Hand-over after my visit to a regional electricity network operator. They want a small remote-controlled tracked robot with a camera on a mast, to look round cable basements and switch rooms before anyone goes in. They will tender for about 300 a year. The lowest compliant price wins, and samples are measured against the list below.

- Payload: 8.5 kg of instruments on a flat top.
- Speed: 0.3 m/s on the level with a charged battery.
- With full payload it turns on the spot on grippy floors (friction up to 1), climbs 10 degree ramps and crosses 25 mm door sills.
- It straddles cables up to 35 mm thick in a 120 mm strip along its centre line.
- Overall at most 350 mm long, 350 mm wide and 700 mm high. One person lifts it: 7 kg without payload.
- Lens at least 400 mm above the floor. Tilt 25 degrees up and down; setting it before a run is enough. The rooms are dry, dusty and often dark.
- The picture goes to the 5.8 GHz analogue receivers already in their vans.
- A 50 N push at the top of the mast must do no damage.
- 12 V supply on board, lasting 0.8 h at 42 W, with both drives loaded and the picture on.
- One switch cuts everything. If the control signal is lost, the tracks brake.
- Their depots repair with ordinary hand tools. A damaged track side must be exchanged without disturbing the other.

Handset, charger and video receiver are separate orders.

To win we need a factory cost near €700, with no more than €5,000 of tooling in total.

We have our usual light-engineering shop: machining, sheet metal, welding, printing and assembly. Regular suppliers do moulding, casting, coating, electronics and catalogue parts.

# The design

**What the floor asks of each track**

I budget 6 kg for the robot, so with 8.5 kg on top it weighs 14.5 kg, or 142 N. On the ramp each track pulls 142 × sin 10° / 2 = 12 N, plus 6 N that I allow for rolling: 18 N. Turning on the spot is harder, because the track ends scrub sideways. That case sizes the drive.

**Getting the motors off the floor**

The obvious layout is a low track with the motor on one of its ground axles. Those axles lie 31 mm up, and a suitable gearhead is 32 mm across, so its underside would hang 15 mm above the floor. The cables need 35 mm. I raise the drive wheel to 139 mm instead, which makes the track a triangle. The motors then lie above the chassis box and below the deck, and the belly stays clear.

The two motors share one axis, tail to tail. Twice 85 mm, a 2 mm gap and two 6 mm mounting discs give a box 184 mm wide. Two 42 mm tracks, and 16 mm a side for axle disc and bolt head, make 300 mm.

**Turning without stalling**

The tracks' centres are 226 mm apart, and the idlers sit 122 mm ahead of and behind the middle. If half the weight rested on the idlers, and the rest scrubbed about 10 mm from the middle, each track would need 142 × (0.5 × 122 + 0.5 × 10) / 226 + 6 = 47 N. So a road wheel in the middle sits 1 mm lower than the idlers. With a fifth of the weight on the idlers the need falls to 26 N. That share is my assumption, to be tested.

A 17 W coreless motor with a 64:1 planetary head gives 13.4 mN m/A × 1.325 A × 64 × 0.66 = 0.75 N m at its rated 1.4 A, of which 0.075 A only turns the motor itself. On the wheel's 27.1 mm pitch radius that is 28 N. The controller's 2 A limit allows 1.1 N m, or 41 N, for sills. At 120 rpm the track runs 17 × 10 mm × 2 a second, 0.34 m/s.

The drive wheel's middle stands 27 mm out from the gearhead's face. With 30 N of tension in both runs and 41 N of pull, up to 101 N would hang on the gearhead's bearings. A 626 bearing in the outer plate carries the shaft's end. Its holder has 0.8 mm of play and is tightened last, so it takes its place from the shaft.

**A track with no mould**

A moulded endless track would take the tooling money. I buy open-ended T10 toothed belt with a ribbed back, cut it to 74 pitches and close it with wire lacing, which takes the place of one tooth. A 5 mm guide rib runs in a 6 mm groove in every wheel and keeps the belt on.

Drive wheels and idlers are sawn from one 17-tooth aluminium bar and turned, so no teeth are cut here. The road wheel is smooth acetal and rolls on the tips of the belt's teeth. Idlers and road wheels run on pairs of 608 bearings. The front axle slides 3.5 mm each way for tension.

Between the wheels a sill can push the belt up against the frame. The plates' edges are 2 mm thick and would cut into the teeth, so acetal sliders with lips under both edges take the contact.

**Sides that come off whole**

Each side is two 2 mm plates of 6061-T6, 38 mm apart, with the wheels between them. Steel of the same thickness in plates, box and cover would add about 1.9 kg and break the 7 kg limit. Laser cutting needs no tool and makes the many holes cheap. The stainless road axle and an aluminium spacer have spigots in reamed holes, which line up the two plates.

Two pins in the box locate a side and four M4 screws hold it. Windows in the outer plate let a hexagon key reach them, so the side leaves with its track on.

**Box, deck and battery**

The box is bent from 2 mm 5052, which takes the 2 mm inside radius that 6061-T6 might crack at. Clinch nuts give the thin sheet its threads. Instruments can't stand on the box, because the motors are there, so four 64 mm posts carry an 8 mm deck, 133 mm across. Each post bears 85 / 4 = 21 N.

The battery lies on foam on the bottom cover, under a bent strap.

**Seeing from above 400 mm**

A 250 mm length of 30 × 30 slotted profile puts the lens at 463 mm. A round tube would need drilling or clamps for the transmitter; in the slots, catalogue brackets slide up tight to its case. A powered pan and tilt head would add motors and wiring that the price can't carry. The robot pans by turning, and the tilt is set by hand.

Lying flat, the camera can't look down past its own plate. Its clamp bolt therefore rises 30 mm in a slot, and the camera then tips 30 degrees either way.

A 50 N push at the mast's top puts 50 × 0.25 = 12.5 N m on its foot. Sideways, over half the bracket's 25 mm width, that is 1,000 N on one M6 screw. The screw can bear it, at 1,000 / 20 = 50 N/mm² against at least 210 for stainless steel; whether the bracket slips is to be tested.

**Power, signals and leads**

Three lithium cells would give 11.1 V × 3.5 Ah = 39 Wh, or 35 after the charging diode's drop. That is 0.83 h at 42 W, with nothing for age, and the drives would run below 12 V. Four cells side by side give 14.8 V × 3.5 Ah = 52 Wh. A 5 A fuse and a latching switch come before every load. The controller hangs under the box's top. A step-down converter on it holds 12 V for drives, camera and transmitter until the pack is down to about 12.6 V. If charging diode, converter and the charge left below 12.6 V each cost a tenth, 38 Wh is left. Control is on 2.4 GHz, away from the picture's 5.8 GHz. When the signal goes, the controller's firmware must short both motors.

The motor leads enter the box through a grommet in its top. The 12 V leads for camera and transmitter climb the mast under a strap.

**Putting it together**

Each side is stacked flat on its two standing axle bolts: outer plate, wheels, sliders, then the inner plate with its motor. Nuts close it, the track is laid round and pinned, and the side goes on the box. Boards follow, then cover, deck, mast and camera.

To exchange a side, the depot opens the cover, unplugs that motor, cuts the tie round the motor wires, frees the grommet, takes it off the wires through its slit, draws the lead out and undoes four screws. The other side stays put.

**Against the brief**

The model below still lacks two changes named here, the mast's sprung joint and the motors' brakes; they hold up its release.

- Payload 8.5 kg: deck and posts carry it. The box's top bends between posts and sides at 6 × 42.5 × 56 / (140 × 2²) = 26 N/mm²; 5052-H32 yields at 160. Turning on the spot is to be tested: 26 N needed against 28 N rated is a thin margin, and it rests on the assumed weight share, with the payload over the middle. If the changes bring the robot to 7 kg, or 152 N laden, it needs 152 × (0.2 × 122 + 0.8 × 10) / 226 + 6 = 28 N at this track spacing, and no margin is left. The box that grows for the brakes must then set the tracks further apart: 40 mm more brings the need to 25 N.
- Speed: to be tested. It is 0.34 m/s unloaded, and I estimate 0.28 m/s at rated torque and 12 V. Rolling at 6 N a track leaves 0.34 - 0.06 × 6 / 28 = 0.33 m/s; below 0.3 the gearmotor must change.
- Ramp: met, 18 N against 28 N.
- Sills: to be tested; 25 mm is below the front axle's 31 mm. The pull with the belt dragging on its sliders is to be worked out against the 41 N.
- Cables: met, 41 mm under the screw heads, over a strip 144 mm wide. Beside it the axle discs hang to 15 mm.
- Size: met, 304 × 300 × 607 mm to the aerial's tip, and 308 mm long with the front axle right forward.
- Mass: to be tested. The 6 kg budget leaves 1 kg for the changes named here; the first robot is to be weighed with them.
- Lens height: met, 463 mm level and 435 mm tilted fully down. Tilt: met, 30 degrees each way, once the camera is raised.
- Darkness: the camera has three infrared lamps; their reach isn't known and is to be tested, and a short one calls for a stronger lamp. Van receivers: the transmitter is on 5.8 GHz, but their channels and video standard are to be asked, and its permitted power and its reach from a basement checked.
- 50 N push: missed. The foot bracket is to be tested, but unladen and unbraced, the robot tips at about 6 × 9.81 × 122 / 427 = 17 N. Laden it tips at 142 × 122 / 427 = 41 N, and instruments on the deck would stop a mast that folds forward at its foot. The mast needs a sprung joint above them that folds any way at well below 17 N on its top, as mast and camera weigh on the rear; the instruments' height is to be asked, and the picture's steadiness and the camera's landing are to be tested.
- Running time: 38 / 42 = 0.9 h from a new pack, to be tested. A pack that has lost a ninth of its charge will fall short, and the brakes' coils bring that nearer. Whether 0.8 h must hold for an aged pack is to be asked; if so, it needs more capacity. Every load gets a steady 12 V. The charger's order must ask for four cells, 16.8 V.
- One switch: met. Braking on signal loss: missed on a ramp, and to be tested on the level. There is no parking brake, so it may creep on a ramp, and with the switch off it can roll away. Each motor needs a spring-applied brake that holds at least 152 × sin 10° / 2 × 27.1 / 64 = 5.6 mN m without power or signal; 50 mm of width is free for the pair. Their seat on the motors' tails and their release by the controller have to be worked out, with coils that load the pack little: a new one can spare 38 / 0.8 - 42 = 5 W for both, an aged one less.
- Repair: to be tested. Hand tools are enough, but the motor's plug must come out past the other leads, and the tie must be replaced. In the grommet's 8 mm bore a 3 mm lead would have only 2.6 mm beside the plug. The grommet is therefore slit and comes off the wires sideways; the bare 12 mm hole leaves over 6 mm.
- Cost: not costed, and these changes add to it. Before release the parts must be priced against the €700, and all tooling against the €5,000. Laced belt, laser-cut plates, sawn toothed bar, catalogue brackets and hand-set tilt serve it.

Dust is to be tested. Open holes in the box's front and rear walls would let it on to the controller, so only socket and switch pierce them. But the bottom cover has two open notches, the receiver board with its relay and radio stands uncovered on top of the box, and the robot has no seals beyond those in its bearings. If dust settles on the boards, they need a protective coating. The converter leaves about 42 / 0.9 - 42 = 5 W of heat in the box; how warm the boards get is to be tested too. It belongs in dry rooms only.

design.py (build123d, millimetres) builds the pieces and their assembly, and ends with product, the parts list, where each made piece names the folder of its shop programs. Its other words: bodies: what moves as one, the first standing still; joins: how the copies of a body hold; joints: a tree, each at 0 in the pose drawn; after: joints that move first; holds_by: the pair that keeps a setting, or hand, or load; stops: copies that meet at the end of a range; couples: gears, screws, belts and cables; rolls: how it runs on the floor; cables: drawn only; order: each copy with the way it comes from, and how far; show: about six seconds of the product at work; along: threaded on before the wire is fixed; in_place: wound, tied or threaded where it sits; carries: the load of its use; yearly: how many are made in a year; spec: the ratings, loads, sizes and flows of such a product; turn: leaves its place by turning; drives: what moves each axis; tools: tool points with their payload. Part 1 of 3:

FILE: design.py
"""Tri-tracked tank robot with a camera mast. The front faces -y; right is +x, as seen from the front."""
import math

from build123d import *


# Track: open-ended T10 toothed belt with tread ribs on its back, cut to length and laced
PITCH = 10
TRACK_TEETH = 74
TRACK_W = 42
LAND = 1  # the land between the teeth lies this far inside the pitch line
BACK = 1.5
TOOTH_H, TOOTH_ROOT, TOOTH_TIP = 2.5, 5.3, 3.5  # T10
RIB_H, RIB_ROOT, RIB_TIP = 1.5, 4.5, 3.5
CORD_T = 0.6  # the cords lie on the pitch line
GUIDE_W, GUIDE_H = 5, 2  # guide rib above the teeth's tips, notched at every land
FIRST_TOOTH = 2  # along the track from where it leaves the drive wheel
LACING_HOOKS, LACING_STEP, HOOK_W, HOOK_T, HOOK_PLAY = 10, 4, 1.2, 0.6, 0.2  # on each end of the belt
SPLICE = FIRST_TOOTH + 21 * PITCH  # takes the place of one tooth and its rib
SPLICE_GAP, HOOK_BITE, LACING_PIN_D = 3.2, 5, 1.5  # between the cut ends; from a cut end to its hooks

# Wheels and their axes
WHEEL_TEETH = 17
PITCH_R = WHEEL_TEETH * PITCH / (2 * math.pi)
WHEEL_R = PITCH_R - LAND
ROAD_R = WHEEL_R - TOOTH_H
WHEEL_W = 33
GAP_DEPTH, GAP_TOP, GAP_FLOOR = 2.8, 6.6, 4  # T10 tooth gap with 50 degree flanks
GROOVE_W, GROOVE_D = 6, 42
ROAD_Z = PITCH_R + BACK + RIB_H
ROAD_DROP = 1  # the road wheels lie lower than the idlers, so that the robot turns on the middle of its tracks
AXLE_Z = ROAD_Z + ROAD_DROP
RISE = 108
DRIVE_Z = AXLE_Z + RISE
RUN = (TRACK_TEETH - WHEEL_TEETH) * PITCH / 2  # one slope and one span of the bottom run
SPAN = (RUN**2 - RISE**2 + ROAD_DROP**2) / (2 * RUN)
AXLE_Y = math.sqrt(SPAN**2 - ROAD_DROP**2)
SLOPE, SPAN_SLOPE = math.degrees(math.atan2(RISE, AXLE_Y)), math.degrees(math.atan2(ROAD_DROP, AXLE_Y))
IDLER_BEARING = (8, 22, 7)  # 608
DRIVE_BEARING = (6, 19, 6)  # 626
SEAT_TIGHT, ACETAL_TIGHT = 0.01, 0.08  # N7 in aluminium; shoulders and clamped inner rings hold each wheel endwise
SEAT_FLOAT = 0.5  # one seat is this much deeper than its bearing, so that the spacer alone sets the bearings apart
WHEEL_BORE, SEAT_RELIEF_D, SEAT_RELIEF_L = 13, 19, 1  # the bore keeps the spacer in line until the axle is in
SPACER_D, SPACER_BORE, SPACER_EDGE = 12, 8.2, 0.3
SPACER_FLANGE_D, SPACER_FLANGE_T = 15, 1.5  # spans the plate's slot
SPACER_L = WHEEL_W - 2 * IDLER_BEARING[2]
HUB_L, HUB_BORE, HUB_NOSE_D = 20.5, 6.02, 10
BOSS_ROOM_D, FLANGE_ROOM_D, FLANGE_ROOM_L = 27, 38, 4.5
SET_SCREW_L, SET_RELIEF, SET_SCREW_ANGLES = 10, 8, (0, 90)
LEAD_IN = 0.5

# Chassis box
SHEET, BEND_R = 2, 2
BOX_W, BOX_L, BOX_TOP, CLEARANCE = 184, 140, 105, 43
BOX_BOTTOM = CLEARANCE + SHEET
FLANGE, LIP, CORNER, MITRE_GAP = 27, 18, 4.5, 0.4  # flanges and lips
PANEL_X, PANEL_Z = 72, 76
CHARGE_HOLE, SWITCH_HOLE = 16.2, 19.2  # GX16 socket; 19 mm push button on the rear wall
GROMMET_AT, GROMMET_HOLE, GROMMET_D, GROMMET_BORE, GROMMET_SLIT = (72, 10), 12, 16, 8, 0.3
SPACER_Z = 91
BOX_SCREWS = [(y * way, z) for y, z in ((54, 57), (25, 85)) for way in (-1, 1)]  # in line with the outer plate's windows
BOX_PINS = [(58 * way, 74) for way in (-1, 1)]  # they locate a side frame: the front one in a hole, the rear one in a slot
PIN_D, PIN_L, PIN_TAPER, PIN_KNURL, PIN_HOLE, PIN_SLOT = 4, 10, 2, 4.08, 4.2, 1.2  # self-clinching pilot pin
COVER_SCREWS = [(72 * a, 59 * b) for a in (-1, 1) for b in (-1, 1)]
SPACER_HEAD_ROOM = 11
COVER_NOTCH = (12, 12)  # passes the road axle's screw, and drains the box
CLEAR = {3: 3.4, 4: 4.5, 5: 5.5, 6: 6.6, 8: 8.4}
WIDE = {3: 4, 4: 5}  # for screws whose nuts sit beyond a bend, or in a piece that is located otherwise
CLINCH = {3: (4.2, 6.3, 1.5), 4: (5.4, 7.9, 2)}  # shank, body, height

# Side plates and what they carry
PLATE_T, PLATE_R = 2, 20
PLATE_GAP = TRACK_W - 2 * PLATE_T
INNER_X = BOX_W / 2
OUTER_X = INNER_X + TRACK_W
TRACK_X = INNER_X + TRACK_W / 2
SIDE_GAP = (PLATE_GAP - WHEEL_W) / 2
PLATE_WINDOW, PLATE_WINDOW_R = [(21, 51), (69, 51), (21, 94)], 2.5  # in the outer plate
DISC_D, DISC_T = 32, 8
TENSION_TRAVEL, TENSION_PINS = 7, 22
MOTOR_DISC_D, MOTOR_DISC_T, MOTOR_DISC_PCD = 47, 6, 38
MOTOR_DISC_RELIEF = 2  # chamfer that keeps the disc off the track's teeth
MOTOR_DISC_ANGLES = (0, 180, 270)
MOTOR_SPIGOT_D, HOLDER_SPIGOT_D, SPIGOT_L, SPIGOT_PLAY = 16, 10, 1.8, 0.2
MOTOR_DISC_BORE = 12
HOLDER_PLAY = 0.8  # the bearing holder takes its place from the shaft before its screws are tightened
HOLDER_D, HOLDER_FLANGE, HOLDER_BOSS_D, HOLDER_L, HOLDER_SQUARE = 36, 6, 25, 14, 20
HOLDER_RELIEF_D, HOLDER_RELIEF_L, HOLDER_BORE = 15, 1.5, 7
PLATE_SPACER_D, ROAD_AXLE_D, END_THREAD, END_PILOT = 10, 7.99, 11, 13.5
PILLAR_SEAT, PILLAR_PLAY, PILLAR_EDGE = 6, 0.06, 0.3  # reamed holes in both plates for the spigots of road axle and plate spacer

# Track slider: over a sill or stone the teeth run on it, clear of the plates' edges
SLIDER_Y, SLIDER_L, SLIDER_H, SLIDER_SOLE, SLIDER_RAMP = 58, 66, 14, 2.5, 1.5
SLIDER_SIDE_PLAY, SLIDER_LIP_PLAY, SLIDER_GROOVE_W, SLIDER_GROOVE_H = 0.4, 0.1, 8, 2.5
SLIDER_PINS, SLIDER_PIN_Z, SLIDER_HOLE, SLIDER_HOLE_L = 44, 9, 4.3, 10
SLIDER_Z = AXLE_Z - PLATE_R - SLIDER_LIP_PLAY - SLIDER_SOLE

# Gearmotor: 6 mm shaft, 20 mm pilot, four M3 on a 26 mm circle
MOTOR_X = INNER_X - MOTOR_DISC_T
GEARHEAD_D, LOBE_D, LOBE_PCD, GEAR_ROOM_D = 32, 7, 35, 28
FRONT_FLANGE_L, GEAR_RING_L, REAR_FLANGE_L = 4, 18.5, 2.5
GEARHEAD_L = FRONT_FLANGE_L + GEAR_RING_L + REAR_FLANGE_L
PILOT_D, PILOT_L, MOTOR_PCD, MOTOR_THREAD_L = 20, 3, 26, 5.5
PILOT_ROOM = PILOT_L + 0.2
SHAFT_D, SHAFT_L, SHAFT_FLAT = 6, 35, 5.5
SHAFT_RING_D, SHAFT_RING_T, SHAFT_RING_FACE = 11, 0.7, 4  # the gearhead's E-ring, on which the drive wheel stops
HUB_NOSE_L = MOTOR_DISC_T + PLATE_T + SIDE_GAP - SHAFT_RING_FACE
MOTOR_D, MOTOR_L, FIN_L, FIN_ROOT_D, FINS, MOTOR_CAP_L, GEARMOTOR_L = 30, 42, 31, 27, 20, 12, 85
ROTOR_SHAFT_D, TERMINAL_L = 3, 2.5
GEAR_RATIO = 64

# Deck
POST_D, POST_L, POST_SQUARE = 12, 64, 72
DECK_D, DECK_T, DECK_PCD, DECK_EDGE = 133, 8, 62, 0.5
DECK_COUNTERBORE, DECK_CENTRE_BORE, DECK_SINK = 8, 11, 4.5
DECK_TOP = BOX_TOP + POST_L + DECK_T

# Mast: 30 x 30 profile with slot 6 and a core bore for M6
MAST_W, MAST_L, MAST_CORE, MAST_THREAD_L = 30, 250, 5, 18
SLOT_W, SLOT_LIP, SLOT_DEPTH, SLOT_ROOM, SLOT_WALL = 6.2, 3, 9.2, 16, 2.5
BRACKET_LEG, BRACKET_W, BRACKET_T, BRACKET_SIDE, BRACKET_HOLE = 32, 25, 4, 3.5, 19
MAST_FRONT = DECK_PCD / 2 + BRACKET_HOLE
MAST_Y = MAST_FRONT + MAST_W / 2
MAST_TOP = DECK_TOP + MAST_L
NUT_END = 6  # from a slot nut's thread to its near end
STRAP_Z, STRAP_W, STRAP_T = 259, 20, 3
JACK_D, JACK_Z = 11, 272
JACK_X = -(MAST_W + JACK_D) / 2

# Transmitter
TX_W, TX_H, TX_L, TX_FRONT, TX_BOTTOM, TX_FIN, TX_PLATE = 27, 66, 100, 5, 312, 4, 2
TAPE_W, TAPE_L, TAPE_T = 25, 50, 1  # between the case and the mast
TX_X = (MAST_W + TX_W) / 2 + TAPE_T
PHONO_D, PHONO_L, PHONO_Z = 8.3, 8, (331, 346, 361)
AERIAL_X, AERIAL_Y, AERIAL_Z, AERIAL_TIP = 36, 120, 362, 607
TX_JACK_Z = 328

# Camera and its bracket
CAMERA_D, CAMERA_L, CAMERA_FRONT, CAMERA_FOOT = 59, 95, -10, 31
BEZEL_L, CAMERA_CAP_L, GLASS_DEEP = 8, 5, 1.5
LAMP_D, LAMP_R, LENS_D, LIGHT_SENSOR_D = 11.5, 17, 21, 5
HOOD = [(0, 35.5), (13, 34.5), (16, 31), (23.7, 29), (32.5, 13.5), (34.2, 3)]
HOOD_T, HOOD_PEAK = 1.2, 10
MOUNT_W, MOUNT_T, MOUNT_L = 20, 5, 65
MOUNT_PINS, MOUNT_PIN_D, MOUNT_PIN_L = 9, 2.5, 4
EAR_T, EAR_W, EAR_FILLET, EAR_CORNER, LUG_W, LUG_R, LUG_BORE = 5, 16, 4.5, 3, 10, 7, 5.1
TILT_Y, TILT_RISE, TILT_RANGE = 100, 9, 30
CAMERA_Z = MAST_TOP + MOUNT_T + CAMERA_FOOT
TILT_Z = MAST_TOP + MOUNT_T + TILT_RISE
MOUNT_PIVOT = (TILT_Y - MAST_FRONT, MOUNT_T + TILT_RISE)
# The bolt rises in the ear's slot; the camera then tips down on to the bracket's front edge, or up against the ear's top corner
TILT_SIN, TILT_COS = math.sin(math.radians(TILT_RANGE)), math.cos(math.radians(TILT_RANGE))
TILT_LIFT = (TILT_RISE + MOUNT_PIVOT[0] * TILT_SIN) / TILT_COS - TILT_RISE
EAR_SLOT = TILT_LIFT - (CLEAR[5] - 5) / 2
EAR_H = MOUNT_PIVOT[1] + TILT_LIFT + EAR_CORNER + (TILT_Y - CAMERA_FRONT - CAMERA_L - EAR_CORNER - (EAR_W / 2 - EAR_CORNER) * TILT_COS) / TILT_SIN

# Boards; a part's place is (x, y, turn) on its board
BOARD_T, BOARD_HOLE, BOARD_R = 1.6, 3.2, 2
CONTROLLER_AT, CONTROLLER_SIZE, CONTROLLER_HOLES, CONTROLLER_POST = (24.5, 4), (70, 92), (61, 82), 8
CONTROLLER_SOCKETS = {"battery": (-28, 26, 90), "switch": (-28, 12, 90), "charge": (-14, 39, 0),
                      "left motor": (28.5, 26, 90), "right motor": (28.5, 5, 90), "link": (28.5, -18, 90)}
THIN_SHEET, THIN_BEND_R = 1.5, 1.5
STAND_W, STAND_H, STAND_R, STAND_Y, STAND_FOOT, STAND_SCREW_X, STAND_SCREW_Y = 100, 46, 2, 51.5, 14, 22, 59.5
RECEIVER_Z, RECEIVER_SIZE, RECEIVER_HOLES, RECEIVER_POST = 128.5, (80, 40), (72, 30), 6
RECEIVER_SOCKETS = {"camera": (-6, 15, 0), "transmitter": (4, 15, 0), "link": (22, 0, 90)}
RELAY_AT, RELAY_SIZE = (-2, 0, 90), (19, 15.5, 15.5)
CONVERTER_AT, CONVERTER_SIZE = (0, -12, 0), (26, 26, 10)
RADIO_AT, RADIO_SIZE = (-20.5, 0, 0), (15.3, 29, 11)
XH, VH = (2.5, 2.4, 5.75, 7), (3.96, 3.9, 8.5, 10)  # JST XH and VH headers: pitch, width beyond the pins, depth, height
PLUG_OUT, VH_PIN_HOLE = 3, 1.7

# Battery
BATTERY_AT, BATTERY_W, BATTERY_L, BATTERY_H = (-32, -12), 74.5, 68, 19.5
PAD_T, PAD_SQUEEZE, PAD_W = 5, 1.6, 62
CLAMP_W, CLAMP_FOOT, CLAMP_PLAY, CLAMP_SCREWS = 40, 16, 0.8, 94.5
CLAMP_TAB_W, CLAMP_TAB_L = 20, 14
CLAMP_H = PAD_T - PAD_SQUEEZE + BATTERY_H
TIE_BUNDLE, TIE_HEAD = 4.4, 4.5
TIE_AT = (24, -6, BOX_TOP + TIE_HEAD + TIE_BUNDLE / 2)

UP, DOWN = (Align.CENTER, Align.CENTER, Align.MIN), (Align.CENTER, Align.CENTER, Align.MAX)


def polar(radius, degrees, centre=(0, 0)):
    return centre[0] + radius * math.cos(math.radians(degrees)), centre[1] + radius * math.sin(math.radians(degrees))


def grid(width, length, centre=(0, 0)):
    return [(centre[0] + a * width / 2, centre[1] + b * length / 2) for a in (-1, 1) for b in (-1, 1)]


def turned(*profile):
    """Half a section, as (radius, z) points, for a revolve about z."""
    with BuildSketch(Plane.XZ) as half:
        Polygon(*profile, align=None)
    return half.sketch


def rims(builder, *radii):
    """The circular edges of these radii on a piece's two end faces."""
    levels = builder.edges().filter_by(GeomType.CIRCLE).group_by(Axis.Z)
    return [e for e in [*levels[0], *levels[-1]] if any(abs(e.radius - r) < 1e-3 for r in radii)]


# ---------------------------------------------------------------- track and wheels

WHEEL_CENTRES = [(0, DRIVE_Z), (-AXLE_Y, AXLE_Z), (0, ROAD_Z), (AXLE_Y, AXLE_Z)]
RUN_NORMALS = [90 + SLOPE, 270 - SPAN_SLOPE, 270 + SPAN_SLOPE, 450 - SLOPE, 450 + SLOPE]


def track_frame(s):
    """The point on the line through the wheels' centres, and the outward direction in degrees, s along the pitch line."""
    s %= TRACK_TEETH * PITCH
    for k, (start, end) in enumerate(zip(WHEEL_CENTRES, WHEEL_CENTRES[1:] + WHEEL_CENTRES[:1])):
        if s <= math.dist(start, end):
            return polar(s, RUN_NORMALS[k] + 90, start), RUN_NORMALS[k]
        s -= math.dist(start, end)
        wrap = math.radians(RUN_NORMALS[k + 1] - RUN_NORMALS[k]) * PITCH_R
        if s <= wrap + 1e-6:
            return end, RUN_NORMALS[k] + math.degrees(s / PITCH_R)
        s -= wrap


def track_point(s, height):
    centre, normal = track_frame(s)
    return polar(PITCH_R + height, normal, centre)


def track_outline(base, height, root, tip):
    """The face inside one side of the track, which has a tooth or rib at each pitch."""
    edges = []
    for k in range(TRACK_TEETH):
        s = FIRST_TOOTH + k * PITCH
        tooth = [track_point(s + u / 2, base + h) for u, h in ((-root, 0), (-tip, height), (tip, height), (root, 0))]
        edges += [Edge.make_line(a, b) for a, b in zip(tooth, tooth[1:])]
        along = [s + root / 2, s + PITCH / 2, s + PITCH - root / 2]
        land = [track_point(u, base) for u in along]
        curved = abs(track_frame(along[0])[1] - track_frame(along[2])[1]) > 3
        edges.append(Edge.make_three_point_arc(*land) if curved else Edge.make_line(land[0], land[2]))
    return Face(Wire(edges))


def splice_band(start, end, low, high):
    """A face that follows the track round its idler: start to end from the splice's middle, low to high over the pitch line."""
    inner, outer = ([track_point(SPLICE + s, height) for s in (start, (start + end) / 2, end)] for height in (low, high))
    with BuildSketch() as band:
        with BuildLine():
            ThreePointArc(*inner)
            Line(inner[2], outer[2])
            ThreePointArc(*outer)
            Line(outer[0], inner[0])
        make_face()
    return band.sketch


def hook_row(face, way):
    """A face extruded once for each hook of one end; the two ends' hooks lie side by side."""
    first = -(LACING_HOOKS - 1) / 2 * LACING_STEP + way * (HOOK_W + HOOK_PLAY) / 2
    with BuildPart() as row:
        with Locations(*[(0, 0, first + k * LACING_STEP) for k in range(LACING_HOOKS)]):
            add(extrude(face, amount=HOOK_W / 2, both=True, mode=Mode.PRIVATE))
    return row.part


def make_lacing():
    """Two rows of steel hooks on a hinge pin; each goes through the belt behind its cords' cut ends, and is clinched flat."""
    # Hooks and pin are drawn as one piece
    low, high, bite = -CORD_T / 2, BACK, SPLICE_GAP / 2 + HOOK_BITE
    pin = track_point(SPLICE, (low + high) / 2)
    with BuildPart() as lacing:
        with BuildSketch():
            with Locations(pin):
                Circle(LACING_PIN_D / 2)
        extrude(amount=TRACK_W / 2, both=True)
        for way in (-1, 1):
            with BuildSketch(mode=Mode.PRIVATE) as hook:
                add(splice_band(*sorted((0, way * (bite + HOOK_T))), low - HOOK_T, high + HOOK_T))
                add(splice_band(*sorted((0, way * bite)), low, high), mode=Mode.SUBTRACT)
                with Locations(pin):
                    Circle((high - low) / 2 + HOOK_T - 0.05)
            add(hook_row(hook.sketch, way))
    return lacing.part


def make_track():
    """A straight length of belt, as it lies round the wheels. For the lacing, one rib is skived off, and its tooth down to the cords."""
    skived, bite = PITCH - TOOTH_ROOT / 2 - 0.05, SPLICE_GAP / 2 + HOOK_BITE
    with BuildPart() as track:
        extrude(track_outline(BACK, RIB_H, RIB_ROOT, RIB_TIP), amount=TRACK_W / 2, both=True)
        extrude(track_outline(-LAND, -TOOTH_H - GUIDE_H, TOOTH_ROOT, TOOTH_TIP), amount=TRACK_W, both=True, mode=Mode.SUBTRACT)
        for way in (1, -1):  # teeth on both sides of the guide rib
            inside = Plane.XY.offset(way * GUIDE_W / 2) * track_outline(-LAND, -TOOTH_H, TOOTH_ROOT, TOOTH_TIP)
            extrude(inside, amount=TRACK_W, dir=(0, 0, way), mode=Mode.SUBTRACT)
        with BuildSketch():
            add(splice_band(-RIB_ROOT / 2, RIB_ROOT / 2, BACK, BACK + 2 * RIB_H))
            add(splice_band(-skived, skived, -PITCH, -CORD_T / 2))
            add(splice_band(-SPLICE_GAP / 2, SPLICE_GAP / 2, -LAND, BACK + RIB_H))
        extrude(amount=TRACK_W, both=True, mode=Mode.SUBTRACT)
        for way in (-1, 1):  # where the hooks pierce it
            add(hook_row(splice_band(*sorted((way * bite, way * (bite + HOOK_T))), -LAND, BACK + RIB_H), way), mode=Mode.SUBTRACT)
    return track.part


def make_track_slider():
    """z = 0 is the sole, whose lips lie under the edges of both plates; the holes for the pins face +y."""
    body = PLATE_GAP - SLIDER_SIDE_PLAY
    with BuildPart() as slider:
        Box(SLIDER_L, TRACK_W, SLIDER_SOLE, align=UP)
        Box(SLIDER_L, body, SLIDER_H, align=UP)
        chamfer(slider.edges().filter_by(Axis.Y).group_by(Axis.Z)[0], SLIDER_RAMP)
        Box(SLIDER_L, SLIDER_GROOVE_W, SLIDER_GROOVE_H, align=UP, mode=Mode.SUBTRACT)  # passes the guide rib
        with Locations(*[Plane((way * SLIDER_PINS / 2, body / 2, SLIDER_PIN_Z), z_dir=(0, 1, 0)) for way in (-1, 1)]):
            Hole(SLIDER_HOLE / 2, SLIDER_HOLE_L)
    return slider.part


def toothed_section():
    """T10 pulley bar; the first tooth gap lies on +x."""
    with BuildSketch() as section:
        Circle(WHEEL_R)
        with PolarLocations(WHEEL_R - GAP_DEPTH, WHEEL_TEETH):
            Polygon((0, -GAP_FLOOR / 2), (GAP_DEPTH, -GAP_TOP / 2), (GAP_DEPTH, GAP_TOP / 2), (0, GAP_FLOOR / 2), align=None, mode=Mode.SUBTRACT)
    return section.sketch


def guide_groove():
    z = (WHEEL_W - GROOVE_W) / 2
    return turned((GROOVE_D / 2, z), (PITCH_R, z), (PITCH_R, z + GROOVE_W), (GROOVE_D / 2, z + GROOVE_W))


def bearing_bore(tight):
    """Two 608 seats. The bearing at z = 0 is pressed to its shoulder, and the other, by both rings, until it meets the spacer."""
    seat, c = (IDLER_BEARING[1] - tight) / 2, LEAD_IN

    def end(deep):
        floor = deep + SEAT_RELIEF_L
        return [(0, 0), (seat + c, 0), (seat, c), (seat, deep), (SEAT_RELIEF_D / 2, deep), (SEAT_RELIEF_D / 2, floor), (WHEEL_BORE / 2, floor)]

    return turned(*end(IDLER_BEARING[2]), *[(r, WHEEL_W - z) for r, z in reversed(end(IDLER_BEARING[2] + SEAT_FLOAT))])


def make_idler():
    with BuildPart() as wheel:
        extrude(toothed_section(), amount=WHEEL_W)
        revolve(guide_groove(), Axis.Z, mode=Mode.SUBTRACT)
        revolve(bearing_bore(SEAT_TIGHT), Axis.Z, mode=Mode.SUBTRACT)
    return wheel.part


def make_road_wheel():
    with BuildPart() as wheel:
        Cylinder(ROAD_R, WHEEL_W, align=UP)
        chamfer(wheel.edges().filter_by(GeomType.CIRCLE), LEAD_IN)
        revolve(guide_groove(), Axis.Z, mode=Mode.SUBTRACT)
        revolve(bearing_bore(ACETAL_TIGHT), Axis.Z, mode=Mode.SUBTRACT)
    return wheel.part


def make_drive_wheel():
    with BuildPart() as wheel:
        extrude(toothed_section(), amount=WHEEL_W)
        revolve(guide_groove(), Axis.Z, mode=Mode.SUBTRACT)
        Cylinder(HUB_NOSE_D / 2, HUB_NOSE_L, align=DOWN)  # the nose stops on the gearhead's E-ring
        chamfer(wheel.edges().group_by(Axis.Z)[0], LEAD_IN)
        step = WHEEL_W - FLANGE_ROOM_L  # the bearing holder reaches into the outer end
        revolve(turned((0, -HUB_NOSE_L), (HUB_BORE / 2 + LEAD_IN, -HUB_NOSE_L), (HUB_BORE / 2, LEAD_IN - HUB_NOSE_L), (HUB_BORE / 2, HUB_L), (BOSS_ROOM_D / 2, HUB_L),
                       (BOSS_ROOM_D / 2, step), (FLANGE_ROOM_D / 2, step), (FLANGE_ROOM_D / 2, WHEEL_W), (0, WHEEL_W)), Axis.Z, mode=Mode.SUBTRACT)
        for angle in SET_SCREW_ANGLES:  # two M4 set screws, reached through the guide groove
            with Locations(Plane((*polar(GROOVE_D / 2, angle), WHEEL_W / 2), z_dir=(*polar(1, angle), 0))):
                Cylinder(4 / 2, GROOVE_D / 2, align=DOWN, mode=Mode.SUBTRACT)
                Cylinder(CLEAR[4] / 2, SET_RELIEF, align=DOWN, mode=Mode.SUBTRACT)
    return wheel.part


def sleeve(outside, bore, length, edge):
    with BuildPart() as part:
        Cylinder(outside / 2, length, align=UP)
        Cylinder(bore / 2, length, align=UP, mode=Mode.SUBTRACT)
        chamfer(rims(part, outside / 2, bore / 2), edge)
    return part.part


def make_bearing_spacer():
    return sleeve(SPACER_D, SPACER_BORE, SPACER_L, SPACER_EDGE)


def make_side_spacer():
    """The flange lies on the plate, and the nose on the bearing's inner ring."""
    with BuildPart() as spacer:
        add(sleeve(SPACER_D, SPACER_BORE, SIDE_GAP, SPACER_EDGE))
        Cylinder(SPACER_FLANGE_D / 2, SPACER_FLANGE_T, align=UP)
        Hole(SPACER_BORE / 2)
    return spacer.part


def make_axle_disc():
    return sleeve(DISC_D, CLEAR[8], DISC_T, LEAD_IN)


def make_tension_disc():
    with BuildPart() as disc:
        Cylinder(DISC_D / 2, DISC_T, align=UP)
        chamfer(rims(disc, DISC_D / 2), LEAD_IN)
        with BuildSketch():
            SlotCenterToCenter(TENSION_TRAVEL, CLEAR[8])
            with GridLocations(0, TENSION_PINS, 1, 2):
                Circle(3 / 2)  # M3, for the screws from the plate
        extrude(amount=DISC_T, mode=Mode.SUBTRACT)
        with BuildSketch(Plane.YZ):
            with Locations((0, DISC_T / 2)):
                Circle(3 / 2)  # M3, for the tension screw
        extrude(amount=DISC_D / 2, mode=Mode.SUBTRACT)
    return disc.part


def pillar(diameter, length, spigot=0):
    """A round bar with an M4 thread in each end; spigots for the plates stand beyond its length."""
    edge = PILLAR_EDGE if spigot else LEAD_IN
    with BuildPart() as part:
        with Locations((0, 0, spigot)):
            Cylinder(diameter / 2, length, align=UP)
        chamfer(rims(part, diameter / 2), edge)
        if spigot:
            Cylinder((PILLAR_SEAT - PILLAR_PLAY) / 2, length + 2 * spigot, align=UP)
            chamfer(rims(part, (PILLAR_SEAT - PILLAR_PLAY) / 2), edge)
        with Locations(Plane.XY.offset(length + 2 * spigot), -Plane.XY):
            Hole(4 / 2, END_THREAD)
            Hole(3.3 / 2, END_PILOT)
    return part.part


def make_road_axle():
    return pillar(ROAD_AXLE_D, PLATE_GAP, SPIGOT_L)


def make_plate_spacer():
    return pillar(PLATE_SPACER_D, PLATE_GAP, SPIGOT_L)


def make_deck_post():
    return pillar(POST_D, POST_L)


def make_motor_disc():
    """z = 0 takes the gearhead; the spigot enters the inner plate."""
    with BuildPart() as disc:
        Cylinder(MOTOR_DISC_D / 2, MOTOR_DISC_T, align=UP)
        chamfer(disc.edges().group_by(Axis.Z)[0], LEAD_IN)
        chamfer(disc.edges().group_by(Axis.Z)[-1], MOTOR_DISC_RELIEF)
        Cylinder((MOTOR_SPIGOT_D - SPIGOT_PLAY) / 2, MOTOR_DISC_T + SPIGOT_L, align=UP)
        chamfer(disc.edges().group_by(Axis.Z)[-1], LEAD_IN)
        revolve(turned((0, 0), (PILOT_D / 2 + LEAD_IN, 0), (PILOT_D / 2, LEAD_IN), (PILOT_D / 2, PILOT_ROOM), (MOTOR_DISC_BORE / 2, PILOT_ROOM),
                       (MOTOR_DISC_BORE / 2, 2 * MOTOR_DISC_T), (0, 2 * MOTOR_DISC_T)), Axis.Z, mode=Mode.SUBTRACT)
        with Locations((0, 0, MOTOR_DISC_T)):
            with PolarLocations(MOTOR_PCD / 2, 4, 45):
                CounterSinkHole(CLEAR[3] / 2, 2.24 * 3 / 2, counter_sink_angle=90)
            with Locations(*[polar(MOTOR_DISC_PCD / 2, a) for a in MOTOR_DISC_ANGLES]):
                Hole(3 / 2)
    return disc.part


def make_bearing_holder():
    """z = 0 is the mouth of the 626 seat; the spigot enters the outer plate."""
    seat, deep = (DRIVE_BEARING[1] - SEAT_TIGHT) / 2, DRIVE_BEARING[2]
    with BuildPart() as holder:
        with Locations((0, 0, HOLDER_L)):
            Cylinder(HOLDER_D / 2, HOLDER_FLANGE, align=DOWN)
        chamfer(rims(holder, HOLDER_D / 2), LEAD_IN)
        Cylinder(HOLDER_BOSS_D / 2, HOLDER_L, align=UP)
        Cylinder((HOLDER_SPIGOT_D - HOLDER_PLAY) / 2, HOLDER_L + SPIGOT_L, align=UP)
        chamfer(rims(holder, HOLDER_BOSS_D / 2, (HOLDER_SPIGOT_D - HOLDER_PLAY) / 2), LEAD_IN)
        revolve(turned((0, 0), (seat + LEAD_IN, 0), (seat, LEAD_IN), (seat, deep), (HOLDER_RELIEF_D / 2, deep), (HOLDER_RELIEF_D / 2, deep + HOLDER_RELIEF_L),
                       (HOLDER_BORE / 2, deep + HOLDER_RELIEF_L), (HOLDER_BORE / 2, 2 * HOLDER_L), (0, 2 * HOLDER_L)), Axis.Z, mode=Mode.SUBTRACT)
        with Locations(*[(x, y, HOLDER_L) for x, y in grid(HOLDER_SQUARE, HOLDER_SQUARE)]):
            Hole(3 / 2, HOLDER_FLANGE)
    return holder.part


# ---------------------------------------------------------------- chassis

TENSION_SCREWS = [(-AXLE_Y, AXLE_Z + way * TENSION_PINS / 2) for way in (-1, 1)]
MOTOR_DISC_SCREWS = [polar(MOTOR_DISC_PCD / 2, a, (0, DRIVE_Z)) for a in MOTOR_DISC_ANGLES]
HOLDER_SCREWS = grid(HOLDER_SQUARE, HOLDER_SQUARE, (0, DRIVE_Z))
CENTRE_SCREWS = [(0, ROAD_Z), (0, SPACER_Z)]
SLIDER_PIN_PLACES = [(a * SLIDER_Y + b * SLIDER_PINS / 2, SLIDER_Z + SLIDER_PIN_Z) for a in (-1, 1) for b in (-1, 1)]
POSTS = grid(POST_SQUARE, POST_SQUARE)
CONTROLLER_SCREWS = grid(*CONTROLLER_HOLES, CONTROLLER_AT)
STAND_SCREWS = [(way * STAND_SCREW_X, STAND_SCREW_Y) for way in (-1, 1)]
RECEIVER_SCREWS = grid(*RECEIVER_HOLES, (0, RECEIVER_Z))
BATTERY_SCREWS = [(BATTERY_AT[0] + way * CLAMP_SCREWS / 2, BATTERY_AT[1]) for way in (-1, 1)]


def side_plate_outline():
    """What inner and outer plates share; x is the robot's y, and y its height."""
    with BuildSketch() as plate:
        Polygon((0, DRIVE_Z), (-AXLE_Y, AXLE_Z), (AXLE_Y, AXLE_Z), align=None)
        offset(amount=PLATE_R)
        with Locations((-AXLE_Y, AXLE_Z)):
            SlotCenterToCenter(TENSION_TRAVEL, CLEAR[8], mode=Mode.SUBTRACT)
        with Locations((AXLE_Y, AXLE_Z)):
            Circle(CLEAR[8] / 2, mode=Mode.SUBTRACT)
        with Locations(*TENSION_SCREWS):
            Circle(CLEAR[3] / 2, mode=Mode.SUBTRACT)
        with Locations(*CENTRE_SCREWS):
            Circle(PILLAR_SEAT / 2, mode=Mode.SUBTRACT)
    return plate.sketch


def make_inner_plate():
    with BuildPart() as plate:
        with BuildSketch():
            add(side_plate_outline())
            with Locations((0, DRIVE_Z)):
                Circle(MOTOR_SPIGOT_D / 2, mode=Mode.SUBTRACT)
            with Locations(*MOTOR_DISC_SCREWS):
                Circle(CLEAR[3] / 2, mode=Mode.SUBTRACT)
            with Locations(*BOX_SCREWS):
                Circle(WIDE[4] / 2, mode=Mode.SUBTRACT)
            with Locations(BOX_PINS[0]):
                Circle(PIN_HOLE / 2, mode=Mode.SUBTRACT)
            with Locations(BOX_PINS[1]):
                SlotCenterToCenter(PIN_SLOT, PIN_HOLE, mode=Mode.SUBTRACT)
        extrude(amount=PLATE_T)
    return plate.part


def make_outer_plate():
    with BuildPart() as plate:
        with BuildSketch():
            add(side_plate_outline())
            with Locations((0, DRIVE_Z)):
                Circle(HOLDER_SPIGOT_D / 2, mode=Mode.SUBTRACT)
            with Locations(*HOLDER_SCREWS):
                Circle(WIDE[3] / 2, mode=Mode.SUBTRACT)
            with Locations(*SLIDER_PIN_PLACES):
                Circle(PIN_D / 2, mode=Mode.SUBTRACT)
        extrude(amount=PLATE_T)
        with BuildSketch() as windows:
            Polygon(*PLATE_WINDOW, align=None)
            fillet(windows.vertices(), PLATE_WINDOW_R)
            mirror(about=Plane.YZ)
        extrude(amount=PLATE_T, mode=Mode.SUBTRACT)
    return plate.part


def bent_strip(plane, thickness, radius, *middle):
    """The section of a bent sheet, from the corners of its middle line."""
    with BuildSketch(plane) as section:
        with BuildLine():
            FilletPolyline(*middle, radius=radius + thickness / 2)
        trace(line_width=thickness)
    return section.sketch


def box_top_holes():
    """(x, y, diameter)"""
    return [*[(*at, CLEAR[4]) for at in POSTS], *[(*at, CLINCH[3][0]) for at in CONTROLLER_SCREWS + STAND_SCREWS], (*GROMMET_AT, GROMMET_HOLE)]


def box_wall_holes(way):
    return [(-way * PANEL_X, PANEL_Z, SWITCH_HOLE if way > 0 else CHARGE_HOLE)]


def box_side_holes():
    """(y, z, diameter); the head of the plate spacer's screw finds the middle one."""
    return [*[(*at, CLINCH[4][0]) for at in BOX_SCREWS], *[(*at, PIN_D) for at in BOX_PINS], (0, SPACER_Z, SPACER_HEAD_ROOM)]


def make_chassis_box():
    x, y, top, bottom = (BOX_W - SHEET) / 2, (BOX_L - SHEET) / 2, BOX_TOP - SHEET / 2, BOX_BOTTOM + SHEET / 2
    flat = BOX_W / 2 - CORNER
    with BuildPart() as box:
        # top, walls and lips
        extrude(bent_strip(Plane.YZ, SHEET, BEND_R, (LIP - BOX_L / 2, bottom), (-y, bottom), (-y, top), (y, top), (y, bottom), (BOX_L / 2 - LIP, bottom)),
                amount=flat, both=True)
        # side flanges of the top and of the walls, mitred to each other
        extrude(bent_strip(Plane.XZ, SHEET, BEND_R, (-x, BOX_TOP - FLANGE), (-x, top), (x, top), (x, BOX_TOP - FLANGE)), amount=BOX_L / 2 - CORNER, both=True)
        for way in (-1, 1):
            edge = way * (BOX_L / 2 - FLANGE)
            with BuildPart(mode=Mode.PRIVATE) as wall:
                extrude(bent_strip(Plane.XY.offset(BOX_BOTTOM + CORNER), SHEET, BEND_R, (-x, edge), (-x, way * y), (x, way * y), (x, edge)),
                        amount=BOX_TOP - BOX_BOTTOM - 2 * CORNER, dir=(0, 0, 1))
            add(wall.part)
        with BuildSketch(Plane.YZ):
            a, b = CORNER, FLANGE + 1
            for way in (-1, 1):
                Polygon(*[(way * (BOX_L / 2 - u), BOX_TOP - v) for u, v in ((a, a - MITRE_GAP), (b + MITRE_GAP, b), (b, b + MITRE_GAP), (a - MITRE_GAP, a))][::way], align=None)
        extrude(amount=BOX_W, both=True, mode=Mode.SUBTRACT)
        for hx, hy, d in box_top_holes():
            with Locations((hx, hy, BOX_TOP)):
                Hole(d / 2, SHEET)
        with Locations(*[(*at, BOX_BOTTOM + SHEET) for at in COVER_SCREWS]):
            Hole(CLINCH[3][0] / 2, SHEET)
        for way in (-1, 1):
            with BuildSketch(Plane.XZ.offset(-way * y)):
                for hx, hz, d in box_wall_holes(way):
                    with Locations((hx, hz)):
                        Circle(d / 2)
            extrude(amount=SHEET, both=True, mode=Mode.SUBTRACT)
        with BuildSketch(Plane.YZ):
            for hy, hz, d in box_side_holes():
                with Locations((hy, hz)):
                    Circle(d / 2)
        extrude(amount=BOX_W, both=True, mode=Mode.SUBTRACT)
    return box.part


def make_bottom_cover():
    with BuildPart() as cover:
        with BuildSketch():
            RectangleRounded(BOX_W - 1, BOX_L, 2)
            with GridLocations(BOX_W, 0, 2, 1):
                RectangleRounded(*COVER_NOTCH, 2, mode=Mode.SUBTRACT)
            with Locations(*COVER_SCREWS, *BATTERY_SCREWS):
                Circle(WIDE[3] / 2, mode=Mode.SUBTRACT)
        extrude(amount=SHEET)
    return cover.part


def make_deck():
    with BuildPart() as deck:
        Cylinder(DECK_D / 2, DECK_T, align=UP)
        chamfer(rims(deck, DECK_D / 2), DECK_EDGE)
        with Locations((0, 0, DECK_T)):
            CounterBoreHole(CLEAR[6] / 2, DECK_CENTRE_BORE / 2, DECK_SINK)
            with Locations(*POSTS):
                CounterBoreHole(CLEAR[4] / 2, DECK_COUNTERBORE / 2, DECK_SINK)
            with PolarLocations(DECK_PCD / 2, 4):
                Hole(6 / 2)  # M6, for the mast's bracket or a payload
    return deck.part


def make_receiver_stand():
    """Built where it stands on the box."""
    y, z = STAND_Y + THIN_SHEET / 2, BOX_TOP + THIN_SHEET / 2
    with BuildPart() as stand:
        extrude(bent_strip(Plane.YZ, THIN_SHEET, THIN_BEND_R, (y, BOX_TOP + STAND_H), (y, z), (STAND_Y + STAND_FOOT, z)), amount=STAND_W / 2, both=True)
        fillet(stand.edges().filter_by(Axis.Y).group_by(Axis.Z)[-1], STAND_R)
        with Locations(*[(*at, BOX_TOP + THIN_SHEET) for at in STAND_SCREWS]):
            Hole(CLEAR[3] / 2, THIN_SHEET)
        with BuildSketch(Plane.XZ.offset(-y)):
            with Locations(*RECEIVER_SCREWS):
                Circle(CLINCH[3][0] / 2)
        extrude(amount=THIN_SHEET, both=True, mode=Mode.SUBTRACT)
    return stand.part


def make_battery_strap():
    x, t = BATTERY_W / 2 + CLAMP_PLAY + THIN_SHEET / 2, THIN_SHEET / 2
    end = BATTERY_W / 2 + CLAMP_PLAY + CLAMP_FOOT
    with BuildPart() as strap:
        extrude(bent_strip(Plane.XZ, THIN_SHEET, THIN_BEND_R, (-end, t), (-x, t), (-x, CLAMP_H + t), (x, CLAMP_H + t), (x, t), (end, t)), amount=CLAMP_W / 2, both=True)
        y, low = BATTERY_L / 2 + CLAMP_PLAY + t, CLAMP_H + THIN_SHEET - CLAMP_TAB_L  # a tab over each end of the pack
        extrude(bent_strip(Plane.YZ, THIN_SHEET, THIN_BEND_R, (-y, low), (-y, CLAMP_H + t), (y, CLAMP_H + t), (y, low)), amount=CLAMP_TAB_W / 2, both=True)
        with GridLocations(CLAMP_SCREWS, 0, 2, 1):
            Hole(CLINCH[3][0] / 2)
    return strap.part


def make_battery_pad():
    with BuildPart() as pad:
        with BuildSketch():
            RectangleRounded(PAD_W, BATTERY_L - 8, 3)
        extrude(amount=PAD_T)
    return pad.part


def board(size, holes):
    with BuildPart() as bare:
        with BuildSketch():
            RectangleRounded(*size, BOARD_R)
            with Locations(*grid(*holes)):
                Circle(BOARD_HOLE / 2, mode=Mode.SUBTRACT)
        extrude(amount=BOARD_T)
    return bare.part


def make_controller_board():
    with BuildPart() as bare:
        add(board(CONTROLLER_SIZE, CONTROLLER_HOLES))
        with Locations(*[Location((x, y, BOARD_T), turn) for x, y, turn in map(CONTROLLER_SOCKETS.get, ("battery", "switch"))]):
            with GridLocations(VH[0], 0, 2, 1):
                Hole(VH_PIN_HOLE / 2)
    return bare.part


def make_receiver_board():
    return board(RECEIVER_SIZE, RECEIVER_HOLES)


# ---------------------------------------------------------------- mast

def mast_section():
    face, lip, floor = MAST_W / 2, MAST_W / 2 - SLOT_LIP, MAST_W / 2 - SLOT_DEPTH
    half = [(face, SLOT_W / 2), (lip, SLOT_W / 2), (lip, SLOT_ROOM / 2), (lip - SLOT_WALL, SLOT_ROOM / 2), (floor, SLOT_ROOM / 2 - (lip - SLOT_WALL - floor))]
    with BuildSketch() as section:
        Rectangle(MAST_W, MAST_W)
        with PolarLocations(0, 4):
            Polygon(*half, *[(x, -y) for x, y in reversed(half)], align=None, mode=Mode.SUBTRACT)
        fillet(section.vertices(), 0.5)
        Circle(MAST_CORE / 2, mode=Mode.SUBTRACT)
    return section.sketch


def make_mast():
    with BuildPart() as mast:
        extrude(mast_section(), amount=MAST_L)
        with Locations((0, 0, MAST_L)):
            Hole(6 / 2, MAST_THREAD_L)
    return mast.part


def make_camera_bracket():
    """x runs back from the mast's front face, y is the height above its top, and z runs across."""
    with BuildPart() as bracket:
        with BuildSketch(Plane.XY.offset(MOUNT_W / 2)) as side:
            Rectangle(MOUNT_L, MOUNT_T, align=Align.MIN)
            with Locations((MOUNT_PIVOT[0], 0)):
                Rectangle(EAR_W, EAR_H, align=(Align.CENTER, Align.MIN))
            fillet(side.vertices().group_by(Axis.Y)[-1], EAR_CORNER)
            fillet([v for v in side.vertices() if abs(v.Y - MOUNT_T) < 1e-3 and abs(abs(v.X - MOUNT_PIVOT[0]) - EAR_W / 2) < 1e-3], EAR_FILLET)
            with Locations((MOUNT_PIVOT[0], MOUNT_PIVOT[1] + EAR_SLOT / 2)):
                SlotCenterToCenter(EAR_SLOT, CLEAR[5], rotation=90, mode=Mode.SUBTRACT)
        extrude(amount=-EAR_T)
        Box(MOUNT_L, MOUNT_T, MOUNT_W, align=(Align.MIN, Align.MIN, Align.CENTER))
        with Locations(Plane((MAST_W / 2, MOUNT_T, 0), z_dir=(0, 1, 0))):
            CounterSinkHole(CLEAR[6] / 2, 2.24 * 6 / 2, counter_sink_angle=90)
        with Locations(*[Plane((0, MOUNT_T / 2, way * MOUNT_PINS / 2), z_dir=(-1, 0, 0)) for way in (-1, 1)]):
            Hole(MOUNT_PIN_D / 2, MOUNT_PIN_L)  # two blind holes in the front edge
    return bracket.part


# ---------------------------------------------------------------- bought: gearmotor (its face at z = 0, the shaft along +z)

def gearhead_section():
    with BuildSketch() as section:
        Circle(GEARHEAD_D / 2)
        with PolarLocations(LOBE_PCD / 2, 4, 45):
            Circle(LOBE_D / 2)
        fillet([v for v in section.vertices() if abs(math.hypot(v.X, v.Y) - GEARHEAD_D / 2) < 1e-3 and min(abs(v.X), abs(v.Y)) > 1], 3)
    return section.sketch


def make_gearhead_front():
    with BuildPart() as flange:
        extrude(gearhead_section(), amount=-FRONT_FLANGE_L)
        Cylinder(GEARHEAD_D / 2 - 1, MOTOR_THREAD_L + 1, align=DOWN)
        Cylinder(PILOT_D / 2 - 0.03, PILOT_L, align=UP)
        chamfer(flange.edges().group_by(Axis.Z)[-1], 0.3)
        Hole(SHAFT_D / 2 + 0.05)
        with PolarLocations(MOTOR_PCD / 2, 4, 45):
            Hole(3 / 2, MOTOR_THREAD_L)
    return flange.part


def make_gearhead_ring():
    with BuildPart() as ring:
        extrude(Plane.XY.offset(-FRONT_FLANGE_L) * gearhead_section(), amount=-GEAR_RING_L)
        Hole(GEAR_ROOM_D / 2)
        Hole(GEARHEAD_D / 2 - 1, MOTOR_THREAD_L + 1)
    return ring.part


def make_gearhead_rear():
    with BuildPart() as flange:
        extrude(Plane.XY.offset(-GEARHEAD_L) * gearhead_section(), amount=REAR_FLANGE_L)
        Hole(ROTOR_SHAFT_D)
    return flange.part


def make_gearhead_output():
    # The shaft and the three planet stages are drawn as one part, without teeth
    first, stage = MOTOR_THREAD_L + 1.2, 5.2
    with BuildPart() as output:
        with Locations((0, 0, PILOT_L + SHAFT_L)):
            Cylinder(SHAFT_D / 2, PILOT_L + SHAFT_L + first + 2 * stage, align=DOWN)
        chamfer(output.edges().group_by(Axis.Z)[-1], LEAD_IN)
        with Locations((0, 0, SHAFT_RING_FACE)):
            Cylinder(SHAFT_RING_D / 2, SHAFT_RING_T, align=DOWN)
        for k in range(3):
            with Locations((0, 0, -first - k * stage)):
                Cylinder(GEAR_ROOM_D / 2 - 1, 1.5, align=DOWN)
                with PolarLocations(GEAR_ROOM_D / 2 - 5.8, 3, 60 * k):
                    Cylinder(5.4, stage - 0.3, align=DOWN)
        with Locations((SHAFT_FLAT - SHAFT_D / 2, 0, TRACK_X - MOTOR_X + 3)):
            Box(SHAFT_D, SHAFT_D, 16, align=(Align.MIN, Align.CENTER, Align.MAX), mode=Mode.SUBTRACT)
    return output.part


def make_motor_stator():
    with BuildPart() as can:
        with BuildSketch(Plane.XY.offset(-GEARHEAD_L)):  # finned jacket
            Circle(MOTOR_D / 2)
            with PolarLocations(MOTOR_D / 2, FINS):
                Rectangle(MOTOR_D - FIN_ROOT_D, 2.2, mode=Mode.SUBTRACT)
        extrude(amount=-FIN_L)
        extrude(Plane.XY.offset(-GEARHEAD_L) * gearhead_section(), amount=-2.5)
        with Locations((0, 0, -GEARHEAD_L)):
            with PolarLocations(LOBE_PCD / 2, 4, 45):
                Cylinder(2.2, 8, align=DOWN)  # heads of the tie screws
        end = -GEARHEAD_L - MOTOR_L
        revolve(turned((0, -GEARHEAD_L - FIN_L), (MOTOR_D / 2, -GEARHEAD_L - FIN_L), (MOTOR_D / 2, end + 0.4), (MOTOR_D / 2 - 0.4, end), (MOTOR_D / 2, end - 0.4),
                       (MOTOR_D / 2, end - MOTOR_CAP_L + 1), (MOTOR_D / 2 - 1, end - MOTOR_CAP_L), (0, end - MOTOR_CAP_L)), Axis.Z)
        with Locations((0, 0, -GEARHEAD_L - FIN_L - 2)):
            Box(MOTOR_D + 2 * TERMINAL_L, 0.6, 2.8)  # the two terminals
        # the air gap between magnet and jacket, in which the winding turns
        revolve(turned((0, end + 2), (11.5, end + 2), (11.5, -GEARHEAD_L - 4), (9, -GEARHEAD_L - 4), (9, end + 7), (0, end + 7)), Axis.Z, mode=Mode.SUBTRACT)
        Hole(ROTOR_SHAFT_D / 2 + 0.05)
    return can.part


def make_motor_rotor():
    # Shaft, coreless winding and sun pinion
    end, r = -GEARHEAD_L - MOTOR_L, ROTOR_SHAFT_D / 2
    with BuildPart() as rotor:
        revolve(turned((0, -GEARMOTOR_L), (r, -GEARMOTOR_L), (r, end + 2.1), (11, end + 2.1), (11, -GEARHEAD_L - 5), (9.5, -GEARHEAD_L - 5), (9.5, end + 6.9),
                       (r, end + 6.9), (r, 1 - GEARHEAD_L), (2.5, 1 - GEARHEAD_L), (2.5, 6 - GEARHEAD_L), (0, 6 - GEARHEAD_L)), Axis.Z)
    return rotor.part


# ---------------------------------------------------------------- bought: camera (its face at z = 0, looking along +z)

def make_camera_body():
    r, length = CAMERA_D / 2, CAMERA_L - BEZEL_L - CAMERA_CAP_L
    pivot = (CAMERA_FRONT - TILT_Y, TILT_Z - CAMERA_Z)
    with BuildPart() as body:
        with BuildSketch(Plane.XY.offset(-BEZEL_L)):
            Circle(r)
            for start in (200, 295):
                with PolarLocations(r, 6, start, 54):
                    Rectangle(1.6, 2, mode=Mode.SUBTRACT)  # cooling ribs
            with Locations((0, -CAMERA_FOOT)):  # the foot rail
                Rectangle(16, 4, align=(Align.CENTER, Align.MIN))
                with GridLocations(6, 0, 2, 1):
                    Rectangle(3, 2, mode=Mode.SUBTRACT)
            Circle(r - 3, mode=Mode.SUBTRACT)
        extrude(amount=-length)
        with Locations((0, 0, -CAMERA_L)):
            Cylinder(r, CAMERA_CAP_L, align=UP)
        chamfer(body.edges().group_by(Axis.Z)[0], 1.5)
        with BuildSketch(Plane.ZY):  # the tilt lug
            reach = -CAMERA_L - pivot[0] + 2
            with Locations(pivot):
                Polygon((reach, 2 - LUG_R), (reach, LUG_R + 5), (0, LUG_R), (0, -LUG_R), align=None)
                Circle(LUG_R)
                Circle(LUG_BORE / 2, mode=Mode.SUBTRACT)
        extrude(amount=LUG_W / 2, both=True)
    return body.part

def make_camera_bezel():
    r = CAMERA_D / 2
    with BuildPart() as bezel:
        Cylinder(r, BEZEL_L, align=DOWN)
        chamfer(bezel.edges().group_by(Axis.Z)[-1], 1)
        Hole(r - 3.5, GLASS_DEEP)
        with BuildSketch(Plane.XY.offset(-BEZEL_L)):  # the shade under the hood's crown
            Polygon((-14.5, r - 5), (14.5, r - 5), (14.5, r + 1), (12, r + 3.5), (-12, r + 3.5), (-14.5, r + 1), align=None)
            Circle(r - 0.5, mode=Mode.SUBTRACT)
        extrude(amount=BEZEL_L + HOOD_PEAK - 3)
    return bezel.part


def make_camera_hood():
    def arch(inset):
        right = [polar(math.hypot(x, y) - inset, math.degrees(math.atan2(y, x))) for x, y in HOOD]
        left = [(-x, y) for x, y in right]
        with BuildSketch() as face:
            with BuildLine():
                ThreePointArc(left[1], right[0], right[1])
                for side in (right, left):
                    Polyline(*side[1:4])
                    ThreePointArc(*side[3:6])
                Polyline(right[5], (right[5][0], -2), (left[5][0], -2), left[5])
            make_face()
        return face.sketch

    with BuildPart() as hood:
        with BuildSketch(Plane.XY.offset(-CAMERA_L)):
            add(arch(0))
            add(arch(HOOD_T), mode=Mode.SUBTRACT)
            with GridLocations(CAMERA_D / 2 + HOOD[-1][0], 0, 2, 1):
                Rectangle(HOOD[-1][0] - CAMERA_D / 2, 4)  # rails that slide on the body
        extrude(amount=CAMERA_L + HOOD_PEAK)
        with BuildSketch(Plane.ZY):  # the peak slopes back to the rails
            Polygon((0, -3), (HOOD_PEAK + 1, -3), (HOOD_PEAK + 1, HOOD[3][1] + 2), (0, 2), align=None)
        extrude(amount=CAMERA_D, both=True, mode=Mode.SUBTRACT)
    return hood.part


def make_camera_lens():
    r = LENS_D / 2
    with BuildPart() as lens:
        revolve(turned((0, 0), (r, 0), (r, 1.5), (r - 1.5, 1.5), (r - 2, 0.4), (7, 0.4), (7, 1.3), (5.5, 1.3), (3, 0.3), (0, 0.3)), Axis.Z)
        with Locations((0, 0, 0.3)):
            Sphere(1.2, arc_size1=0, align=UP)
    return lens.part


def make_camera_lamp():
    r = LAMP_D / 2
    with BuildPart() as lamp:
        revolve(turned((0, 0), (r, 0), (r, 1.5), (r - 1.2, 1.5), (2.5, 0.3), (0, 0.3)), Axis.Z)
        with Locations((0, 0, 0.3)):
            Sphere(1.8, arc_size1=0, align=UP)
    return lamp.part


def make_light_sensor():
    with BuildPart() as sensor:
        Cylinder(LIGHT_SENSOR_D / 2, GLASS_DEEP, align=UP)
        fillet(sensor.edges().group_by(Axis.Z)[-1], 1)
    return sensor.part


# ---------------------------------------------------------------- bought: transmitter (its front at z = 0, its underside at y = 0)

def make_transmitter_case():
    with BuildPart() as case:
        with BuildSketch(Plane.XY.offset(-TX_PLATE)):
            RectangleRounded(TX_W, TX_H, 2, align=(Align.CENTER, Align.MIN))
            with GridLocations(2.3, 0, 10, 1):
                Rectangle(1.2, 2 * TX_FIN, mode=Mode.SUBTRACT)
            with Locations((0, TX_FIN + 2)):
                Rectangle(TX_W - 4, TX_H - TX_FIN - 4, align=(Align.CENTER, Align.MIN), mode=Mode.SUBTRACT)
        extrude(amount=2 * TX_PLATE - TX_L)
    return case.part


def make_transmitter_tape():
    with BuildPart() as tape:
        Box(TAPE_W, TAPE_L, TAPE_T, align=UP)
    return tape.part


def transmitter_plate():
    """An end plate with its four screws; the outer face is z = 0."""
    with BuildPart() as plate:
        with BuildSketch():
            with Locations((0, TX_FIN)):
                RectangleRounded(TX_W, TX_H - TX_FIN, 2.5, align=(Align.CENTER, Align.MIN))
        extrude(amount=-TX_PLATE)
        with Locations(*grid(TX_W - 8, TX_H - TX_FIN - 8, (0, (TX_H + TX_FIN) / 2))):
            Hole(2.6, 0.6)
            Cylinder(2.2, 1, align=DOWN)
            Box(2.6, 0.6, 2, mode=Mode.SUBTRACT)
            Box(0.6, 2.6, 2, mode=Mode.SUBTRACT)
    return plate.part


def make_transmitter_front():
    return transmitter_plate()


def make_transmitter_rear():
    with BuildPart() as plate:
        add(transmitter_plate())
        with Locations((0, TX_JACK_Z - TX_BOTTOM)):  # 5.5 x 2.1 supply socket
            Cylinder(4.5, 11, align=DOWN)
            Hole(5.5 / 2, 10)
    return plate.part


def make_phono_socket():
    with BuildPart() as socket:
        Cylinder(PHONO_D / 2, PHONO_L, align=UP)
        chamfer(socket.edges().group_by(Axis.Z)[-1], 0.3)
        Hole(PHONO_D / 2 - 0.8)
    return socket.part


def make_phono_insulator():
    return sleeve(PHONO_D - 1.6, 3.2, PHONO_L, 0.2)


def make_aerial():
    """A whip on an SMA elbow; z = 0 is the elbow's axis."""
    top, reach = AERIAL_TIP - AERIAL_Z, AERIAL_Y - TX_FRONT - TX_L
    with BuildPart() as aerial:
        revolve(turned((0, -5), (4.5, -5), (4.5, 30), (5.6, 55), (5.6, top - 70), (3.5, top - 42), (3.1, top), (0, top)), Axis.Z)
        fillet(aerial.edges().group_by(Axis.Z)[-1], 2.5)
        with BuildSketch(Plane.XZ):
            Circle(4)
        extrude(amount=reach)
    return aerial.part


# ---------------------------------------------------------------- bought: leads and fittings

def make_video_plug():
    """A phono plug; z = 0 is its mouth."""
    with BuildPart() as plug:
        revolve(turned((PHONO_D / 2, 0), (5.5, 0), (6.2, 6), (6.2, 20), (5.4, 27), (2.6, 30), (0, 30), (0, 1), (1.55, 1), (1.55, 5), (PHONO_D / 2, 5)), Axis.Z)
    return plug.part


def make_video_collar():
    with BuildPart() as collar:
        Cylinder(7.2, PHONO_L - 5, align=UP)
        chamfer(collar.edges().group_by(Axis.Z)[-1], 0.6)
        Hole(PHONO_D / 2)
    return collar.part


def plug_grip(length):
    """Half the outline of a moulded grip with a ribbed strain relief."""
    r = JACK_D / 2
    ribs = [point for k in range(4) for z, d in [(length - 12 + 3 * k, 4.2 - 0.5 * k)] for point in ((d, z), (d, z + 1.8), (d - 0.8, z + 1.8), (d - 0.8, z + 3))]
    return [(r - 0.5, 0), (r, 0.5), (r, length - 14), *ribs, (0, length)]


def make_supply_plug():
    """5.5 x 2.1 barrel plug; the barrel points down from z = 0."""
    with BuildPart() as plug:
        revolve(turned((0, -9.5), (2.3, -9.5), (5.5 / 2, -9), (5.5 / 2, 0), *plug_grip(28)), Axis.Z)
    return plug.part


def make_supply_jack():
    with BuildPart() as jack:
        revolve(turned((0, 10), (5.5 / 2, 10), (5.5 / 2, 0), *plug_grip(34)), Axis.Z)
    return jack.part


SPLITTER_L = 27


def make_splitter():
    with BuildPart() as splitter:
        revolve(turned((0, 0), (2.6, 0), (3.4, 5), (5.2, 8), (5.2, 18), (4.2, 19), (4.2, 23), (3.4, SPLITTER_L), (0, SPLITTER_L)), Axis.Z)
    return splitter.part


def make_cable_strap():
    """Two turns of hook-and-loop tape round the mast and the inline plugs."""
    with BuildPart() as strap:
        with BuildSketch():
            a = math.degrees(math.atan2(MAST_W / 2, JACK_D / 2) + math.acos(JACK_D / 2 / math.hypot(MAST_W / 2, JACK_D / 2)))
            h = MAST_W / 2
            with BuildLine():
                Polyline(polar(JACK_D / 2, -a, (JACK_X, 0)), (-h, -h), (h, -h), (h, h), (-h, h), polar(JACK_D / 2, a, (JACK_X, 0)))
                ThreePointArc(polar(JACK_D / 2, a, (JACK_X, 0)), (JACK_X - JACK_D / 2, 0), polar(JACK_D / 2, -a, (JACK_X, 0)))
            inside = make_face()
            offset(amount=STRAP_T)
            add(inside, mode=Mode.SUBTRACT)
        extrude(amount=STRAP_W)
    return strap.part


def make_cable_tie():
    r = TIE_BUNDLE / 2
    with BuildPart() as tie:
        Cylinder(r + 1, 2.5)
        with Locations((r + TIE_HEAD / 2, 0, 0)):
            Box(TIE_HEAD, 5, 4.7)
        Hole(r)
    return tie.part
